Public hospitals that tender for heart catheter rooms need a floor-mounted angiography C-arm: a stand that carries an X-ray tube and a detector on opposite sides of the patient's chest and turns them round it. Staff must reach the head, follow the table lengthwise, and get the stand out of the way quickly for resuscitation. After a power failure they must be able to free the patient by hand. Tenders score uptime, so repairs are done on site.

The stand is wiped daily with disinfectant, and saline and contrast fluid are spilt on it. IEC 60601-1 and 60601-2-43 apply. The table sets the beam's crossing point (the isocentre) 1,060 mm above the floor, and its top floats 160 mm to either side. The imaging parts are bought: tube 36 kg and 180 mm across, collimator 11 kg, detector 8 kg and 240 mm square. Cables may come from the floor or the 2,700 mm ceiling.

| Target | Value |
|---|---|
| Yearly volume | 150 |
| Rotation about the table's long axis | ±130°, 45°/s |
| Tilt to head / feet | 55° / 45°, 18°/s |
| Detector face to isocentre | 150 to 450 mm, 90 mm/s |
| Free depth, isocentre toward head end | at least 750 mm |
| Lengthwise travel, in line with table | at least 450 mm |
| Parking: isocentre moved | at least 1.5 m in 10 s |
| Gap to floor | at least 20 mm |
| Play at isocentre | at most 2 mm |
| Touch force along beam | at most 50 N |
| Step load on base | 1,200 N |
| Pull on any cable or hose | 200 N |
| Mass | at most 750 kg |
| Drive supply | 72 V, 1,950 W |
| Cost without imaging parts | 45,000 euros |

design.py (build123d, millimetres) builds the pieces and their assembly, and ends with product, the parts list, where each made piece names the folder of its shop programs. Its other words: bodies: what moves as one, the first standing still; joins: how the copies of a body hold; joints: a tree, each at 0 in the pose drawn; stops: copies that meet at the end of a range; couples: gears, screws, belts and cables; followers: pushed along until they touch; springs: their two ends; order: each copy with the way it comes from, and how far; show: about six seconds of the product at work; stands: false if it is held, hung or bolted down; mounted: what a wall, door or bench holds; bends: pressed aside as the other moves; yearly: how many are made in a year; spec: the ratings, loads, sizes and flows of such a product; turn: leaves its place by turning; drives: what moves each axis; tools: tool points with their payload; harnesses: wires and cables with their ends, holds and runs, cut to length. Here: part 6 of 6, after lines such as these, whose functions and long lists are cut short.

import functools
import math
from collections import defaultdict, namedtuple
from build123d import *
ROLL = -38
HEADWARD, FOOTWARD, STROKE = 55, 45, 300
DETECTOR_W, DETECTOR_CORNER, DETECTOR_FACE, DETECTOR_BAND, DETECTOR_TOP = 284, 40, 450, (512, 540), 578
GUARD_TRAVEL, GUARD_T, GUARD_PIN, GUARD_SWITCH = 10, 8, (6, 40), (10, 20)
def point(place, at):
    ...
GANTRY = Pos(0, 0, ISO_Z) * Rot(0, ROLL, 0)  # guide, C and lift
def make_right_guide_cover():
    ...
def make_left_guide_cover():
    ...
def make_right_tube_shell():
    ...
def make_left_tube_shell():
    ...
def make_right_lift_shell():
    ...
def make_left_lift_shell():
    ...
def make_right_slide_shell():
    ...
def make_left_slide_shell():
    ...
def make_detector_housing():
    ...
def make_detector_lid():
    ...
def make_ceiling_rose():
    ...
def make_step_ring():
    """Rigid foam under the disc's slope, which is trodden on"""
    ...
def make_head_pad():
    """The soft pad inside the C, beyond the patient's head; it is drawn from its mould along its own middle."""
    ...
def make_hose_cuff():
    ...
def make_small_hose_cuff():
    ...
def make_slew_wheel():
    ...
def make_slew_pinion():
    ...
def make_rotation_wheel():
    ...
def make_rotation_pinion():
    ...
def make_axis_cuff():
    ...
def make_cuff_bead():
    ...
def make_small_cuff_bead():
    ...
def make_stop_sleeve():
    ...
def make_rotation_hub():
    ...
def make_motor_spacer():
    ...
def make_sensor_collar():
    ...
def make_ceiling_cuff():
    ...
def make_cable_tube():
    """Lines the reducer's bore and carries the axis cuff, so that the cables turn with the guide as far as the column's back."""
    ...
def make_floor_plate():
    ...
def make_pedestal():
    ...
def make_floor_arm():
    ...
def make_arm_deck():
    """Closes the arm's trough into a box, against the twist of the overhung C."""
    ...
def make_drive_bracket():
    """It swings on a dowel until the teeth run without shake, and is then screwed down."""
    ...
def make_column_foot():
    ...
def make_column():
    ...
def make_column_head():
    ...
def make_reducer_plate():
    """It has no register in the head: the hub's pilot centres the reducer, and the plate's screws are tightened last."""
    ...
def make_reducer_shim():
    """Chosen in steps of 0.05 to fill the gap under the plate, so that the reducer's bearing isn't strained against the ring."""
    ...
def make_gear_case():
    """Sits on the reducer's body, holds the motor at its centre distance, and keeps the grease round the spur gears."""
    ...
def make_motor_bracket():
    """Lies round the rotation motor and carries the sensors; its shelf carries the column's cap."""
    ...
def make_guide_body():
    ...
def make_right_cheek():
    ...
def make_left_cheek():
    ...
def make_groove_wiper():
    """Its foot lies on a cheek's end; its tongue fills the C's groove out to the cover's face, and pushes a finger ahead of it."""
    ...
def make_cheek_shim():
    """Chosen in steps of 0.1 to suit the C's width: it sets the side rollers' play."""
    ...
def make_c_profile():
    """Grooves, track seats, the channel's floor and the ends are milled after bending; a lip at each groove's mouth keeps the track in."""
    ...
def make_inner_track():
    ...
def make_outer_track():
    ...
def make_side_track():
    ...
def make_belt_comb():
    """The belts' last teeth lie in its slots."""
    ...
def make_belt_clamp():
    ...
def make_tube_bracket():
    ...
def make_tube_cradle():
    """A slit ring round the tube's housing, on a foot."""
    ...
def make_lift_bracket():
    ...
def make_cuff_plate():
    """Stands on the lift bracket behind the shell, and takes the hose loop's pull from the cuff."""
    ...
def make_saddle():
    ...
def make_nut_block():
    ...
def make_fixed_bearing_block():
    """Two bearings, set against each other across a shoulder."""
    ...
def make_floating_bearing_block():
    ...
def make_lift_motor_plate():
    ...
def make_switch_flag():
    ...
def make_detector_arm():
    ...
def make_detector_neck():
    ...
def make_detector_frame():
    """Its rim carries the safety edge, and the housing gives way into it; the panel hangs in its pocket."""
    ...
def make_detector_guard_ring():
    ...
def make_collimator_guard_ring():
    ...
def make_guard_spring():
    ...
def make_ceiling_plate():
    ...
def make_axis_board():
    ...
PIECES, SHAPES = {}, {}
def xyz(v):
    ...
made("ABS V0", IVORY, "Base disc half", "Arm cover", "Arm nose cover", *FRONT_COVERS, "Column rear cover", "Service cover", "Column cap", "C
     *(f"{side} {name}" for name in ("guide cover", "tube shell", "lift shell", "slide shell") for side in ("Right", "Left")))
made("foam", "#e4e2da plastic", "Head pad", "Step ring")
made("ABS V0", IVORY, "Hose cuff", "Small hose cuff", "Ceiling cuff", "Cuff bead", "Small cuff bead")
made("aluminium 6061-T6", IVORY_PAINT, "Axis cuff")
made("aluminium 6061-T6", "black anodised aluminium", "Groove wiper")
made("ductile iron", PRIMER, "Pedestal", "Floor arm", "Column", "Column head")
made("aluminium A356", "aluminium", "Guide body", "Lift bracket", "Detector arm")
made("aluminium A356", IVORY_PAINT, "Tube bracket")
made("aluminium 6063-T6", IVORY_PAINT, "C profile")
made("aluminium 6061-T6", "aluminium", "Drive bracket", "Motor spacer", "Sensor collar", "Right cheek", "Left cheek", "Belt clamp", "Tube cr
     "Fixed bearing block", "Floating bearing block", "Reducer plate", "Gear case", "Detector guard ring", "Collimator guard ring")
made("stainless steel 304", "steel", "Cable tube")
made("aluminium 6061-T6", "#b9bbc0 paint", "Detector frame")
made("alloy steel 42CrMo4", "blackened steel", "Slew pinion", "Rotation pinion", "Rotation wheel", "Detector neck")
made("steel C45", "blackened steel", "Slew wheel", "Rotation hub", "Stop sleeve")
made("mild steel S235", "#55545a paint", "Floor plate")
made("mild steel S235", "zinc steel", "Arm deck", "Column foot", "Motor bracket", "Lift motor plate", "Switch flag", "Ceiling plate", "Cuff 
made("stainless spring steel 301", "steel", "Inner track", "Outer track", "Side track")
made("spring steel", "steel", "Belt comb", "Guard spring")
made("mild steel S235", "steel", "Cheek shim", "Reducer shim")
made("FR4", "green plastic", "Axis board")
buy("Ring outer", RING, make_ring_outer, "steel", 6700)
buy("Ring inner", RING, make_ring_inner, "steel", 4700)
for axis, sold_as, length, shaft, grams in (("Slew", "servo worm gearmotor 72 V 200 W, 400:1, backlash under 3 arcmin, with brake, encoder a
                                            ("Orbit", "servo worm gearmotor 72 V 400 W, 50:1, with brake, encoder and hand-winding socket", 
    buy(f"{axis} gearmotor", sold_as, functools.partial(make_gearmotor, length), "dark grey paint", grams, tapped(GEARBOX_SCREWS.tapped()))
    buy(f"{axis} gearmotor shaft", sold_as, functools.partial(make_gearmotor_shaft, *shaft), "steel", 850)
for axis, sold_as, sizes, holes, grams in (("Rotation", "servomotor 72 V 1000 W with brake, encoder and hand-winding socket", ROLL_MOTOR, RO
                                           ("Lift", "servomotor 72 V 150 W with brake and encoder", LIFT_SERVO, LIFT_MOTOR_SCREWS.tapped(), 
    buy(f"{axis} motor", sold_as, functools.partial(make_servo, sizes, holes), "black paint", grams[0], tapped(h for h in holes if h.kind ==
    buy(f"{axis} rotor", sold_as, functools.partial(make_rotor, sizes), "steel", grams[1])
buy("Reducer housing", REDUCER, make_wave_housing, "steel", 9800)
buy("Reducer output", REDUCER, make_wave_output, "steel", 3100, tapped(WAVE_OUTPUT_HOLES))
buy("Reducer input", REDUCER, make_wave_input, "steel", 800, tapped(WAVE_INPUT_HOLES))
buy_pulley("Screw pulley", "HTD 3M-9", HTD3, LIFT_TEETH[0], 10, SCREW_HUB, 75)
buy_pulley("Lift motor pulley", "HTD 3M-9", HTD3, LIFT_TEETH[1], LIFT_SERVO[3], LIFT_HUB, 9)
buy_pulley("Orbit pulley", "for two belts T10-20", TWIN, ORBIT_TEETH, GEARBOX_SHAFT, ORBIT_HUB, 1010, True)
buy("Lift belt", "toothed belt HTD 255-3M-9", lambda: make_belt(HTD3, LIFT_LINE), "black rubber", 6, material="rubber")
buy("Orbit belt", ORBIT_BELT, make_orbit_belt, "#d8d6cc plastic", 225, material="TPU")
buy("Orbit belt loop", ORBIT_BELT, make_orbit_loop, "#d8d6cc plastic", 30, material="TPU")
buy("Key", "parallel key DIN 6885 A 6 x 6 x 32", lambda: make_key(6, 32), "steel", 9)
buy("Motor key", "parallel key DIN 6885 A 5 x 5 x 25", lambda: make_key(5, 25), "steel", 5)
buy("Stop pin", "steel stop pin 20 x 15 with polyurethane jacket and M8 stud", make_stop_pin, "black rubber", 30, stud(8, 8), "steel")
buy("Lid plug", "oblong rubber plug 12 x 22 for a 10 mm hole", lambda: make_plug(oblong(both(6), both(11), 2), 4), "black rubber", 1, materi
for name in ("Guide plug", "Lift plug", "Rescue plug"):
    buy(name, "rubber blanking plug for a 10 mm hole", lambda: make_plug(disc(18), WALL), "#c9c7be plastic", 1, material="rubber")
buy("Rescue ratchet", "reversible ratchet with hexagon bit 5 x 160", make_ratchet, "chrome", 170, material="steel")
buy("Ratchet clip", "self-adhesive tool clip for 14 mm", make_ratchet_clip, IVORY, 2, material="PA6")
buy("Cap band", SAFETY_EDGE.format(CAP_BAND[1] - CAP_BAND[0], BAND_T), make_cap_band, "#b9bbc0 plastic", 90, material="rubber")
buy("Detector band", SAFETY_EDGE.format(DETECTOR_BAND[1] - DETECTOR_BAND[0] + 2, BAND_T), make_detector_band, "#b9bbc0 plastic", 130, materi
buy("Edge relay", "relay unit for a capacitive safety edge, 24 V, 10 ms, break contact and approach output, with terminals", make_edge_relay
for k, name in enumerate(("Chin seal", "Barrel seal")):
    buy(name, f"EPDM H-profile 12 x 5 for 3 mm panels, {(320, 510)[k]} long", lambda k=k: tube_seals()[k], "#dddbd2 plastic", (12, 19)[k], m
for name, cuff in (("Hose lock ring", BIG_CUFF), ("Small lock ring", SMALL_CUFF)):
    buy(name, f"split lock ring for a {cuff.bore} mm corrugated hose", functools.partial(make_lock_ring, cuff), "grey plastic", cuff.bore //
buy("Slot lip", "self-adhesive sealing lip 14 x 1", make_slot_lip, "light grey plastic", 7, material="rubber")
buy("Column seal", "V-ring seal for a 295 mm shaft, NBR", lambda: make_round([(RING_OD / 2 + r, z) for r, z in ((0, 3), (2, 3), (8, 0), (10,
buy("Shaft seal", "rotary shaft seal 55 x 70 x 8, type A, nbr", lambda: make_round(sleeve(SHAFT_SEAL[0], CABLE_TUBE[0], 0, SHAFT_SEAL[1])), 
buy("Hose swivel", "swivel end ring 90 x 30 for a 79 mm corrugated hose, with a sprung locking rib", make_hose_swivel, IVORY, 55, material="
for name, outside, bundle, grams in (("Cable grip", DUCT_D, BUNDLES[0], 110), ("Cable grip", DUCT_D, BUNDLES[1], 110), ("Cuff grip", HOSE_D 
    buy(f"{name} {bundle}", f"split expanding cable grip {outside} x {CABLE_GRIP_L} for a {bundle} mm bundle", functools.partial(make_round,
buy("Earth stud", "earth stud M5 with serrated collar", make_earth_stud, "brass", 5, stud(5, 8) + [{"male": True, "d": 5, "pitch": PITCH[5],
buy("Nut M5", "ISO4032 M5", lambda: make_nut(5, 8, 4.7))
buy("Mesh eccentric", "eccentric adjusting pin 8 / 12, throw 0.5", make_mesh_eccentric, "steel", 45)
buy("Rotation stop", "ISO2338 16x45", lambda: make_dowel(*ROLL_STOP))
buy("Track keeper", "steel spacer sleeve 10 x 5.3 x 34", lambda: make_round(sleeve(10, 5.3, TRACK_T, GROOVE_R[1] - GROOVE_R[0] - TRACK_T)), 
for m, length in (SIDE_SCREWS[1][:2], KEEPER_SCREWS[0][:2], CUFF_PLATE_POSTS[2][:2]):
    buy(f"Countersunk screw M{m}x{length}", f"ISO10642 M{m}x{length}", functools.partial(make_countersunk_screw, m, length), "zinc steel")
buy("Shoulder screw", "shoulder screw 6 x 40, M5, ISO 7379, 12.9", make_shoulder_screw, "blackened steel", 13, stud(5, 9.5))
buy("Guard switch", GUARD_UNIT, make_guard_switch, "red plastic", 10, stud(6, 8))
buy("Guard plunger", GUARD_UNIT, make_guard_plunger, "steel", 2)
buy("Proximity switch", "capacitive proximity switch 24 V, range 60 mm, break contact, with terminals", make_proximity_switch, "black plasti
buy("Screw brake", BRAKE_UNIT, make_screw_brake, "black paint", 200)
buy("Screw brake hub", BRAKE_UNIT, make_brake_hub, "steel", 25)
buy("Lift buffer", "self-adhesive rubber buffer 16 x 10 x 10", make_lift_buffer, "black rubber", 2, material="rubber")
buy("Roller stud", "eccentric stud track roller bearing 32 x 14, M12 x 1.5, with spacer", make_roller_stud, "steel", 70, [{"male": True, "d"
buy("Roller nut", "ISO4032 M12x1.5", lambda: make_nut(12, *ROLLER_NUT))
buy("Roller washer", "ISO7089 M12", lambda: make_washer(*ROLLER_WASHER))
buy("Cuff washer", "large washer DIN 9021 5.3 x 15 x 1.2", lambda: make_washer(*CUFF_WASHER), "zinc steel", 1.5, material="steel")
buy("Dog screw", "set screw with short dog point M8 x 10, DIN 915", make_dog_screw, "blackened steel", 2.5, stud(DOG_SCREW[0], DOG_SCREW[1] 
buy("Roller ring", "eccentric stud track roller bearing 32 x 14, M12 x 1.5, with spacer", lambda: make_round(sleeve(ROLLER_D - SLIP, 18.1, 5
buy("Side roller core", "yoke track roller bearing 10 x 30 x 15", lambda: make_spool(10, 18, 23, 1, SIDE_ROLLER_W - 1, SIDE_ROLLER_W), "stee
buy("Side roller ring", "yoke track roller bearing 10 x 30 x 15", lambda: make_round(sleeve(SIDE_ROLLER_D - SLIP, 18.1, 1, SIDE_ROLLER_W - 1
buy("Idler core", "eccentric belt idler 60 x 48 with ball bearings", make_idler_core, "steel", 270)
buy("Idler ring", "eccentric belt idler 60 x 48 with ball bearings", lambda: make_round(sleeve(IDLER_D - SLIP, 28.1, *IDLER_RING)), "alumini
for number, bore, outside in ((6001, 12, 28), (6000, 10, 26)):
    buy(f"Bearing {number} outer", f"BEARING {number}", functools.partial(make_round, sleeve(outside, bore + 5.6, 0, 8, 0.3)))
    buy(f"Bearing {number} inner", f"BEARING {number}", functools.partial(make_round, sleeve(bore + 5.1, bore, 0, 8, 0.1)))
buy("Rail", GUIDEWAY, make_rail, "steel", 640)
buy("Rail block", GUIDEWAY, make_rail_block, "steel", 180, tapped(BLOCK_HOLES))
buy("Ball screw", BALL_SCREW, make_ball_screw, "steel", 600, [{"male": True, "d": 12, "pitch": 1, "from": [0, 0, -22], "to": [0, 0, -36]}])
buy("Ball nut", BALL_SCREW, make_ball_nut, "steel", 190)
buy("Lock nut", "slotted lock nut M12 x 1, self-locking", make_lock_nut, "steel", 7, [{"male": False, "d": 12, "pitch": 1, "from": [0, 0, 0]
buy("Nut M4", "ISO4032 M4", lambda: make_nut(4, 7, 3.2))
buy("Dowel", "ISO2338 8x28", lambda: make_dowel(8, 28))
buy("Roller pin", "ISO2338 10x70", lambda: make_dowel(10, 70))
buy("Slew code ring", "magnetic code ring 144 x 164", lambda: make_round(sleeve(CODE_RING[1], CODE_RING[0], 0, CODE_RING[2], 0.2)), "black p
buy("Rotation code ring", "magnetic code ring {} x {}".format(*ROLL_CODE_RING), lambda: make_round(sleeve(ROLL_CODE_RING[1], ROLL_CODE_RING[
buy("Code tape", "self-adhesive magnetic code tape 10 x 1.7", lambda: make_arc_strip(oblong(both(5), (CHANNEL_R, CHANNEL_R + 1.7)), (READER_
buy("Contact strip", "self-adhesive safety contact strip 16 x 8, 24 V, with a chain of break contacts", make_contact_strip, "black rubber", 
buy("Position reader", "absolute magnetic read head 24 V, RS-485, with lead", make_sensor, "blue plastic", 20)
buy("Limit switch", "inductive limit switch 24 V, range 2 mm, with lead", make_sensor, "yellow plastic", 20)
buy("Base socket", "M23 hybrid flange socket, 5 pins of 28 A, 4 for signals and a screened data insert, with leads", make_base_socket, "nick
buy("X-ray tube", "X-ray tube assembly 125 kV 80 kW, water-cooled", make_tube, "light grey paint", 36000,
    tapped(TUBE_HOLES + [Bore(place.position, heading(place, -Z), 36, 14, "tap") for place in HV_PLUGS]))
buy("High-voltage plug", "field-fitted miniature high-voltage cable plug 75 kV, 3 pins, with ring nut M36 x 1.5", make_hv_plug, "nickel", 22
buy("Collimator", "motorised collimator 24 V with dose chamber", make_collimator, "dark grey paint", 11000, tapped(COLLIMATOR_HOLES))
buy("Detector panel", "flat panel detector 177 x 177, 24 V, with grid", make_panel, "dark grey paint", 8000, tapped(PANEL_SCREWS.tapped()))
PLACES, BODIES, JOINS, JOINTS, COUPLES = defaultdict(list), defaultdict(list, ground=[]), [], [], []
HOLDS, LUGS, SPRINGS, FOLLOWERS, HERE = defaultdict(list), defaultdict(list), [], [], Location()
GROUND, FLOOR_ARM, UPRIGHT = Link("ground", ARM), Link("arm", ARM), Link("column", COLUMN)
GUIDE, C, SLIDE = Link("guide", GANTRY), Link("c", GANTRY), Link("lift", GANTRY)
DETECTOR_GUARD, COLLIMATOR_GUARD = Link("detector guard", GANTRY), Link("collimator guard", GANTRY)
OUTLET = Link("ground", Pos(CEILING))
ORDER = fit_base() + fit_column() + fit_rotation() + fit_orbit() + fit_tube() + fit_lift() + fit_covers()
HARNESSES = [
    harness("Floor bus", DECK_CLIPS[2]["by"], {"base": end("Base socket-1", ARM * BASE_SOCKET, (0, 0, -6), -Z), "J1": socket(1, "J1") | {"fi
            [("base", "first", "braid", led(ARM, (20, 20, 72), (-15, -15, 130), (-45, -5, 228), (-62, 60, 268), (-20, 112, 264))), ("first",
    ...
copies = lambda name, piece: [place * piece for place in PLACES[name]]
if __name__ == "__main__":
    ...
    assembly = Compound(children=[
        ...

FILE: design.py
        *copies("Detector housing", make_detector_housing()),  # Detector housing
        *copies("Detector lid", make_detector_lid()),  # Detector lid
        *copies("Ceiling rose", make_ceiling_rose()),  # Ceiling rose
        *copies("Right guide cover", make_right_guide_cover()),  # Right guide cover
        *copies("Left guide cover", make_left_guide_cover()),  # Left guide cover
        *copies("Right tube shell", make_right_tube_shell()),  # Right tube shell
        *copies("Left tube shell", make_left_tube_shell()),  # Left tube shell
        *copies("Right lift shell", make_right_lift_shell()),  # Right lift shell
        *copies("Left lift shell", make_left_lift_shell()),  # Left lift shell
        *copies("Right slide shell", make_right_slide_shell()),  # Right slide shell
        *copies("Left slide shell", make_left_slide_shell()),  # Left slide shell
        *copies("Head pad", make_head_pad()),  # Head pad
        *copies("Step ring", make_step_ring()),  # Step ring
        *copies("Hose cuff", make_hose_cuff()),  # Hose cuff
        *copies("Small hose cuff", make_small_hose_cuff()),  # Small hose cuff
        *copies("Ceiling cuff", make_ceiling_cuff()),  # Ceiling cuff
        *copies("Cuff bead", make_cuff_bead()),  # Cuff bead
        *copies("Small cuff bead", make_small_cuff_bead()),  # Small cuff bead
        *copies("Axis cuff", make_axis_cuff()),  # Axis cuff
        *copies("Groove wiper", make_groove_wiper()),  # Groove wiper
        *copies("Pedestal", make_pedestal()),  # Pedestal
        *copies("Floor arm", make_floor_arm()),  # Floor arm
        *copies("Column", make_column()),  # Column
        *copies("Column head", make_column_head()),  # Column head
        *copies("Guide body", make_guide_body()),  # Guide body
        *copies("Lift bracket", make_lift_bracket()),  # Lift bracket
        *copies("Detector arm", make_detector_arm()),  # Detector arm
        *copies("Tube bracket", make_tube_bracket()),  # Tube bracket
        *copies("C profile", make_c_profile()),  # C profile
        *copies("Drive bracket", make_drive_bracket()),  # Drive bracket
        *copies("Motor spacer", make_motor_spacer()),  # Motor spacer
        *copies("Sensor collar", make_sensor_collar()),  # Sensor collar
        *copies("Right cheek", make_right_cheek()),  # Right cheek
        *copies("Left cheek", make_left_cheek()),  # Left cheek
        *copies("Belt clamp", make_belt_clamp()),  # Belt clamp
        *copies("Tube cradle", make_tube_cradle()),  # Tube cradle
        *copies("Saddle", make_saddle()),  # Saddle
        *copies("Nut block", make_nut_block()),  # Nut block
        *copies("Fixed bearing block", make_fixed_bearing_block()),  # Fixed bearing block
        *copies("Floating bearing block", make_floating_bearing_block()),  # Floating bearing block
        *copies("Reducer plate", make_reducer_plate()),  # Reducer plate
        *copies("Gear case", make_gear_case()),  # Gear case
        *copies("Detector guard ring", make_detector_guard_ring()),  # Detector guard ring
        *copies("Collimator guard ring", make_collimator_guard_ring()),  # Collimator guard ring
        *copies("Cable tube", make_cable_tube()),  # Cable tube
        *copies("Detector frame", make_detector_frame()),  # Detector frame
        *copies("Slew pinion", make_slew_pinion()),  # Slew pinion
        *copies("Rotation pinion", make_rotation_pinion()),  # Rotation pinion
        *copies("Rotation wheel", make_rotation_wheel()),  # Rotation wheel
        *copies("Detector neck", make_detector_neck()),  # Detector neck
        *copies("Slew wheel", make_slew_wheel()),  # Slew wheel
        *copies("Rotation hub", make_rotation_hub()),  # Rotation hub
        *copies("Stop sleeve", make_stop_sleeve()),  # Stop sleeve
        *copies("Floor plate", make_floor_plate()),  # Floor plate
        *copies("Arm deck", make_arm_deck()),  # Arm deck
        *copies("Column foot", make_column_foot()),  # Column foot
        *copies("Motor bracket", make_motor_bracket()),  # Motor bracket
        *copies("Lift motor plate", make_lift_motor_plate()),  # Lift motor plate
        *copies("Switch flag", make_switch_flag()),  # Switch flag
        *copies("Ceiling plate", make_ceiling_plate()),  # Ceiling plate
        *copies("Cuff plate", make_cuff_plate()),  # Cuff plate
        *copies("Inner track", make_inner_track()),  # Inner track
        *copies("Outer track", make_outer_track()),  # Outer track
        *copies("Side track", make_side_track()),  # Side track
        *copies("Belt comb", make_belt_comb()),  # Belt comb
        *copies("Guard spring", make_guard_spring()),  # Guard spring
        *copies("Cheek shim", make_cheek_shim()),  # Cheek shim
        *copies("Reducer shim", make_reducer_shim()),  # Reducer shim
        *copies("Axis board", make_axis_board()),  # Axis board

        *copies("Ring outer", SHAPES["Ring outer"]()),  # Ring outer
        *copies("Ring inner", SHAPES["Ring inner"]()),  # Ring inner
        *copies("Slew gearmotor", SHAPES["Slew gearmotor"]()),  # Slew gearmotor
        *copies("Slew gearmotor shaft", SHAPES["Slew gearmotor shaft"]()),  # Slew gearmotor shaft
        *copies("Orbit gearmotor", SHAPES["Orbit gearmotor"]()),  # Orbit gearmotor
        *copies("Orbit gearmotor shaft", SHAPES["Orbit gearmotor shaft"]()),  # Orbit gearmotor shaft
        *copies("Rotation motor", SHAPES["Rotation motor"]()),  # Rotation motor
        *copies("Rotation rotor", SHAPES["Rotation rotor"]()),  # Rotation rotor
        *copies("Lift motor", SHAPES["Lift motor"]()),  # Lift motor
        *copies("Lift rotor", SHAPES["Lift rotor"]()),  # Lift rotor
        *copies("Reducer housing", SHAPES["Reducer housing"]()),  # Reducer housing
        *copies("Reducer output", SHAPES["Reducer output"]()),  # Reducer output
        *copies("Reducer input", SHAPES["Reducer input"]()),  # Reducer input
        *copies("Screw pulley", SHAPES["Screw pulley"]()),  # Screw pulley
        *copies("Lift motor pulley", SHAPES["Lift motor pulley"]()),  # Lift motor pulley
        *copies("Orbit pulley", SHAPES["Orbit pulley"]()),  # Orbit pulley
        *copies("Lift belt", SHAPES["Lift belt"]()),  # Lift belt
        *copies("Orbit belt", SHAPES["Orbit belt"]()),  # Orbit belt
        *copies("Orbit belt loop", SHAPES["Orbit belt loop"]()),  # Orbit belt loop
        *copies("Key", SHAPES["Key"]()),  # Key
        *copies("Motor key", SHAPES["Motor key"]()),  # Motor key
        *copies("Stop pin", SHAPES["Stop pin"]()),  # Stop pin
        *copies("Lid plug", SHAPES["Lid plug"]()),  # Lid plug
        *copies("Guide plug", SHAPES["Guide plug"]()),  # Guide plug
        *copies("Lift plug", SHAPES["Lift plug"]()),  # Lift plug
        *copies("Rescue plug", SHAPES["Rescue plug"]()),  # Rescue plug
        *copies("Rescue ratchet", SHAPES["Rescue ratchet"]()),  # Rescue ratchet
        *copies("Ratchet clip", SHAPES["Ratchet clip"]()),  # Ratchet clip
        *copies("Cap band", SHAPES["Cap band"]()),  # Cap band
        *copies("Detector band", SHAPES["Detector band"]()),  # Detector band
        *copies("Edge relay", SHAPES["Edge relay"]()),  # Edge relay
        *copies("Chin seal", SHAPES["Chin seal"]()),  # Chin seal
        *copies("Barrel seal", SHAPES["Barrel seal"]()),  # Barrel seal
        *copies("Hose lock ring", SHAPES["Hose lock ring"]()),  # Hose lock ring
        *copies("Small lock ring", SHAPES["Small lock ring"]()),  # Small lock ring
        *copies("Slot lip", SHAPES["Slot lip"]()),  # Slot lip
        *copies("Column seal", SHAPES["Column seal"]()),  # Column seal
        *copies("Shaft seal", SHAPES["Shaft seal"]()),  # Shaft seal
        *copies("Hose swivel", SHAPES["Hose swivel"]()),  # Hose swivel
        *copies("Cable grip 35", SHAPES["Cable grip 35"]()),  # Cable grip 35
        *copies("Cable grip 31", SHAPES["Cable grip 31"]()),  # Cable grip 31
        *copies("Cuff grip 35", SHAPES["Cuff grip 35"]()),  # Cuff grip 35
        *copies("Cuff grip 10", SHAPES["Cuff grip 10"]()),  # Cuff grip 10
        *copies("Earth stud", SHAPES["Earth stud"]()),  # Earth stud
        *copies("Nut M5", SHAPES["Nut M5"]()),  # Nut M5
        *copies("Mesh eccentric", SHAPES["Mesh eccentric"]()),  # Mesh eccentric
        *copies("Rotation stop", SHAPES["Rotation stop"]()),  # Rotation stop
        *copies("Track keeper", SHAPES["Track keeper"]()),  # Track keeper
        *copies("Countersunk screw M3x10", SHAPES["Countersunk screw M3x10"]()),  # Countersunk screw M3x10
        *copies("Countersunk screw M5x80", SHAPES["Countersunk screw M5x80"]()),  # Countersunk screw M5x80
        *copies("Countersunk screw M5x12", SHAPES["Countersunk screw M5x12"]()),  # Countersunk screw M5x12
        *copies("Shoulder screw", SHAPES["Shoulder screw"]()),  # Shoulder screw
        *copies("Guard switch", SHAPES["Guard switch"]()),  # Guard switch
        *copies("Guard plunger", SHAPES["Guard plunger"]()),  # Guard plunger
        *copies("Proximity switch", SHAPES["Proximity switch"]()),  # Proximity switch
        *copies("Screw brake", SHAPES["Screw brake"]()),  # Screw brake
        *copies("Screw brake hub", SHAPES["Screw brake hub"]()),  # Screw brake hub
        *copies("Lift buffer", SHAPES["Lift buffer"]()),  # Lift buffer
        *copies("Roller stud", SHAPES["Roller stud"]()),  # Roller stud
        *copies("Roller nut", SHAPES["Roller nut"]()),  # Roller nut
        *copies("Roller washer", SHAPES["Roller washer"]()),  # Roller washer
        *copies("Cuff washer", SHAPES["Cuff washer"]()),  # Cuff washer
        *copies("Dog screw", SHAPES["Dog screw"]()),  # Dog screw
        *copies("Roller ring", SHAPES["Roller ring"]()),  # Roller ring
        *copies("Side roller core", SHAPES["Side roller core"]()),  # Side roller core
        *copies("Side roller ring", SHAPES["Side roller ring"]()),  # Side roller ring
        *copies("Idler core", SHAPES["Idler core"]()),  # Idler core
        *copies("Idler ring", SHAPES["Idler ring"]()),  # Idler ring
        *copies("Bearing 6001 outer", SHAPES["Bearing 6001 outer"]()),  # Bearing 6001 outer
        *copies("Bearing 6001 inner", SHAPES["Bearing 6001 inner"]()),  # Bearing 6001 inner
        *copies("Bearing 6000 outer", SHAPES["Bearing 6000 outer"]()),  # Bearing 6000 outer
        *copies("Bearing 6000 inner", SHAPES["Bearing 6000 inner"]()),  # Bearing 6000 inner
        *copies("Rail", SHAPES["Rail"]()),  # Rail
        *copies("Rail block", SHAPES["Rail block"]()),  # Rail block
        *copies("Ball screw", SHAPES["Ball screw"]()),  # Ball screw
        *copies("Ball nut", SHAPES["Ball nut"]()),  # Ball nut
        *copies("Lock nut", SHAPES["Lock nut"]()),  # Lock nut
        *copies("Nut M4", SHAPES["Nut M4"]()),  # Nut M4
        *copies("Dowel", SHAPES["Dowel"]()),  # Dowel
        *copies("Roller pin", SHAPES["Roller pin"]()),  # Roller pin
        *copies("Slew code ring", SHAPES["Slew code ring"]()),  # Slew code ring
        *copies("Rotation code ring", SHAPES["Rotation code ring"]()),  # Rotation code ring
        *copies("Code tape", SHAPES["Code tape"]()),  # Code tape
        *copies("Contact strip", SHAPES["Contact strip"]()),  # Contact strip
        *copies("Position reader", SHAPES["Position reader"]()),  # Position reader
        *copies("Limit switch", SHAPES["Limit switch"]()),  # Limit switch
        *copies("Base socket", SHAPES["Base socket"]()),  # Base socket
        *copies("X-ray tube", SHAPES["X-ray tube"]()),  # X-ray tube
        *copies("High-voltage plug", SHAPES["High-voltage plug"]()),  # High-voltage plug
        *copies("Collimator", SHAPES["Collimator"]()),  # Collimator
        *copies("Detector panel", SHAPES["Detector panel"]()),  # Detector panel
        *copies("Cap screw M12x35", SHAPES["Cap screw M12x35"]()),  # Cap screw M12x35
        *copies("Cap screw M3x10", SHAPES["Cap screw M3x10"]()),  # Cap screw M3x10
        *copies("Standoff M5x85", SHAPES["Standoff M5x85"]()),  # Standoff M5x85
        *copies("Cap screw M10x40", SHAPES["Cap screw M10x40"]()),  # Cap screw M10x40
        *copies("Cap screw M10x60", SHAPES["Cap screw M10x60"]()),  # Cap screw M10x60
        *copies("Cap screw M10x100", SHAPES["Cap screw M10x100"]()),  # Cap screw M10x100
        *copies("Button screw M5x8", SHAPES["Button screw M5x8"]()),  # Button screw M5x8
        *copies("Set screw M5x6", SHAPES["Set screw M5x6"]()),  # Set screw M5x6
        *copies("Cap screw M6x20", SHAPES["Cap screw M6x20"]()),  # Cap screw M6x20
        *copies("Cap screw M3x16", SHAPES["Cap screw M3x16"]()),  # Cap screw M3x16
        *copies("Cap screw M8x50", SHAPES["Cap screw M8x50"]()),  # Cap screw M8x50
        *copies("Cable clip 10", SHAPES["Cable clip 10"]()),  # Cable clip 10
        *copies("Standoff M3x10", SHAPES["Standoff M3x10"]()),  # Standoff M3x10
        *copies("Button screw M3x6", SHAPES["Button screw M3x6"]()),  # Button screw M3x6
        *copies("Cap screw M8x25", SHAPES["Cap screw M8x25"]()),  # Cap screw M8x25
        *copies("Cable clip 11", SHAPES["Cable clip 11"]()),  # Cable clip 11
        *copies("Cable clip 17", SHAPES["Cable clip 17"]()),  # Cable clip 17
        *copies("Standoff M5x45", SHAPES["Standoff M5x45"]()),  # Standoff M5x45
        *copies("Button screw M5x10", SHAPES["Button screw M5x10"]()),  # Button screw M5x10
        *copies("Cap screw M12x40", SHAPES["Cap screw M12x40"]()),  # Cap screw M12x40
        *copies("Cap screw M12x45", SHAPES["Cap screw M12x45"]()),  # Cap screw M12x45
        *copies("Standoff M5x30", SHAPES["Standoff M5x30"]()),  # Standoff M5x30
        *copies("Standoff M5x36", SHAPES["Standoff M5x36"]()),  # Standoff M5x36
        *copies("Cap screw M10x20", SHAPES["Cap screw M10x20"]()),  # Cap screw M10x20
        *copies("Cap screw M10x80", SHAPES["Cap screw M10x80"]()),  # Cap screw M10x80
        *copies("Cap screw M8x30", SHAPES["Cap screw M8x30"]()),  # Cap screw M8x30
        *copies("Cap screw M8x40", SHAPES["Cap screw M8x40"]()),  # Cap screw M8x40
        *copies("Cap screw M8x35", SHAPES["Cap screw M8x35"]()),  # Cap screw M8x35
        *copies("Cap screw M4x16", SHAPES["Cap screw M4x16"]()),  # Cap screw M4x16
        *copies("Cap screw M8x90", SHAPES["Cap screw M8x90"]()),  # Cap screw M8x90
        *copies("Cap screw M5x20", SHAPES["Cap screw M5x20"]()),  # Cap screw M5x20
        *copies("Button screw M5x6", SHAPES["Button screw M5x6"]()),  # Button screw M5x6
        *copies("Cable clip 6", SHAPES["Cable clip 6"]()),  # Cable clip 6
        *copies("Cap screw M3x30", SHAPES["Cap screw M3x30"]()),  # Cap screw M3x30
        *copies("Cap screw M10x50", SHAPES["Cap screw M10x50"]()),  # Cap screw M10x50
        *copies("Set screw M5x8", SHAPES["Set screw M5x8"]()),  # Set screw M5x8
        *copies("Cap screw M10x35", SHAPES["Cap screw M10x35"]()),  # Cap screw M10x35
        *copies("Button screw M6x20", SHAPES["Button screw M6x20"]()),  # Button screw M6x20
        *copies("Cable clip 8", SHAPES["Cable clip 8"]()),  # Cable clip 8
        *copies("Cable clip 31", SHAPES["Cable clip 31"]()),  # Cable clip 31
        *copies("Cap screw M10x45", SHAPES["Cap screw M10x45"]()),  # Cap screw M10x45
        *copies("Cap screw M3x25", SHAPES["Cap screw M3x25"]()),  # Cap screw M3x25
        *copies("Cap screw M5x16", SHAPES["Cap screw M5x16"]()),  # Cap screw M5x16
        *copies("Cap screw M4x20", SHAPES["Cap screw M4x20"]()),  # Cap screw M4x20
        *copies("Set screw M3x5", SHAPES["Set screw M3x5"]()),  # Set screw M3x5
        *copies("Cap screw M5x45", SHAPES["Cap screw M5x45"]()),  # Cap screw M5x45
        *copies("Cap screw M3x35", SHAPES["Cap screw M3x35"]()),  # Cap screw M3x35
        *copies("Cap screw M4x10", SHAPES["Cap screw M4x10"]()),  # Cap screw M4x10
        *copies("Cap screw M5x10", SHAPES["Cap screw M5x10"]()),  # Cap screw M5x10
        *copies("Button screw M4x12", SHAPES["Button screw M4x12"]()),  # Button screw M4x12
        *copies("Cable clip 9", SHAPES["Cable clip 9"]()),  # Cable clip 9
        *copies("Standoff M5x35", SHAPES["Standoff M5x35"]()),  # Standoff M5x35
        *copies("Button screw M3x10", SHAPES["Button screw M3x10"]()),  # Button screw M3x10
        *copies("Standoff M5x15", SHAPES["Standoff M5x15"]()),  # Standoff M5x15
        *copies("Standoff M5x90", SHAPES["Standoff M5x90"]()),  # Standoff M5x90
        *copies("Standoff M5x165", SHAPES["Standoff M5x165"]()),  # Standoff M5x165
        *copies("Standoff M5x60", SHAPES["Standoff M5x60"]()),  # Standoff M5x60
        *copies("Standoff M5x32", SHAPES["Standoff M5x32"]()),  # Standoff M5x32
        *copies("Standoff M5x20", SHAPES["Standoff M5x20"]()),  # Standoff M5x20
        *copies("Standoff M5x70", SHAPES["Standoff M5x70"]()),  # Standoff M5x70
        *copies("Standoff M5x75", SHAPES["Standoff M5x75"]()),  # Standoff M5x75
        *copies("Standoff M5x50", SHAPES["Standoff M5x50"]()),  # Standoff M5x50
        *copies("Standoff M5x23", SHAPES["Standoff M5x23"]()),  # Standoff M5x23
        *copies("Standoff M5x40", SHAPES["Standoff M5x40"]()),  # Standoff M5x40
        *copies("Button screw M5x16", SHAPES["Button screw M5x16"]()),  # Button screw M5x16
        *copies("Button screw M5x12", SHAPES["Button screw M5x12"]()),  # Button screw M5x12
        *copies("Button screw M4x10", SHAPES["Button screw M4x10"]()),  # Button screw M4x10
    ])

product = {
    "name": "Floor-mounted angiography C-arm",
    "yearly": 150,
    "pieces": PIECES,
    "bodies": dict(BODIES),
    "joins": JOINS,
    "joints": JOINTS,
    "couples": COUPLES,
    "stops": [{"joint": "lift", "at": 0, "between": ["Nut block-1", "Lift buffer-3"]}, {"joint": "lift", "at": STROKE, "between": ["Ball nut-1", "Lift buffer-1"]},
              {"joint": "collimator guard", "at": 0, "between": ["Collimator guard ring-1", "Shoulder screw-1"]}, {"joint": "collimator guard", "at": GUARD_TRAVEL, "between": ["Collimator guard ring-1", "Collimator-1"]},
              {"joint": "detector guard", "at": 0, "between": ["Detector guard ring-1", "Shoulder screw-5"]}, {"joint": "detector guard", "at": GUARD_TRAVEL, "between": ["Detector housing-1", "Detector frame-1"]}],
    "springs": SPRINGS,
    "followers": FOLLOWERS,
    "bends": [[f"Slot lip-{k}", "Detector neck-1"] for k in (1, 2)],
    "drives": [
        {"joint": "swivel", "by": ["Slew gearmotor-1", "Slew gearmotor shaft-1"], "rated": 290, "peak": 450, "speed": 9, "brake": True},
        {"joint": "turn", "by": ["Slew gearmotor-2", "Slew gearmotor shaft-2"], "rated": 290, "peak": 450, "speed": 9, "brake": True},
        {"joint": "rotation", "by": ["Rotation motor-1", "Rotation rotor-1"], "rated": 688, "peak": 1140, "speed": 45, "brake": True},  # the reducer's rating (3.2 N m x 400 x 0.7 would give 890); the peak is the current limit
        {"joint": "orbit", "by": ["Orbit gearmotor-1", "Orbit gearmotor shaft-1"], "rated": 700, "peak": 1400, "speed": 18, "brake": True},
        {"joint": "lift", "by": ["Lift motor-1", "Lift rotor-1"], "rated": 1000, "peak": 2500, "speed": 90, "brake": True},
    ],
    "tools": [{"on": "Detector housing-1", "at": xyz(point(GANTRY, (0, 0, DETECTOR_FACE))), "payload_kg": 0}],  # it carries only its own tube and detector
    "order": ORDER,  # the C and the links hang in a hoist until their screws are in
    "harnesses": HARNESSES,
    "show": [
        {"move": {"swivel": 25, "turn": -25}, "seconds": 1.2},
        {"move": {"swivel": 0, "turn": 0, "rotation": -ROLL}, "seconds": 1.4},
        {"move": {"lift": 200}, "seconds": 0.8},
        {"move": {"orbit": -30, "rotation": 30 - ROLL}, "seconds": 1.2},
        {"move": {"orbit": 25, "rotation": -10}, "seconds": 1.6},
        {"move": {"orbit": 0, "rotation": 0, "lift": 0}, "seconds": 1},
    ],
    "stands": False,
    "mounted": ["Floor plate-1", "Ceiling plate-1"],
    "spec": {"grams": 665000, "volts": 72, "watts": 1950},
}
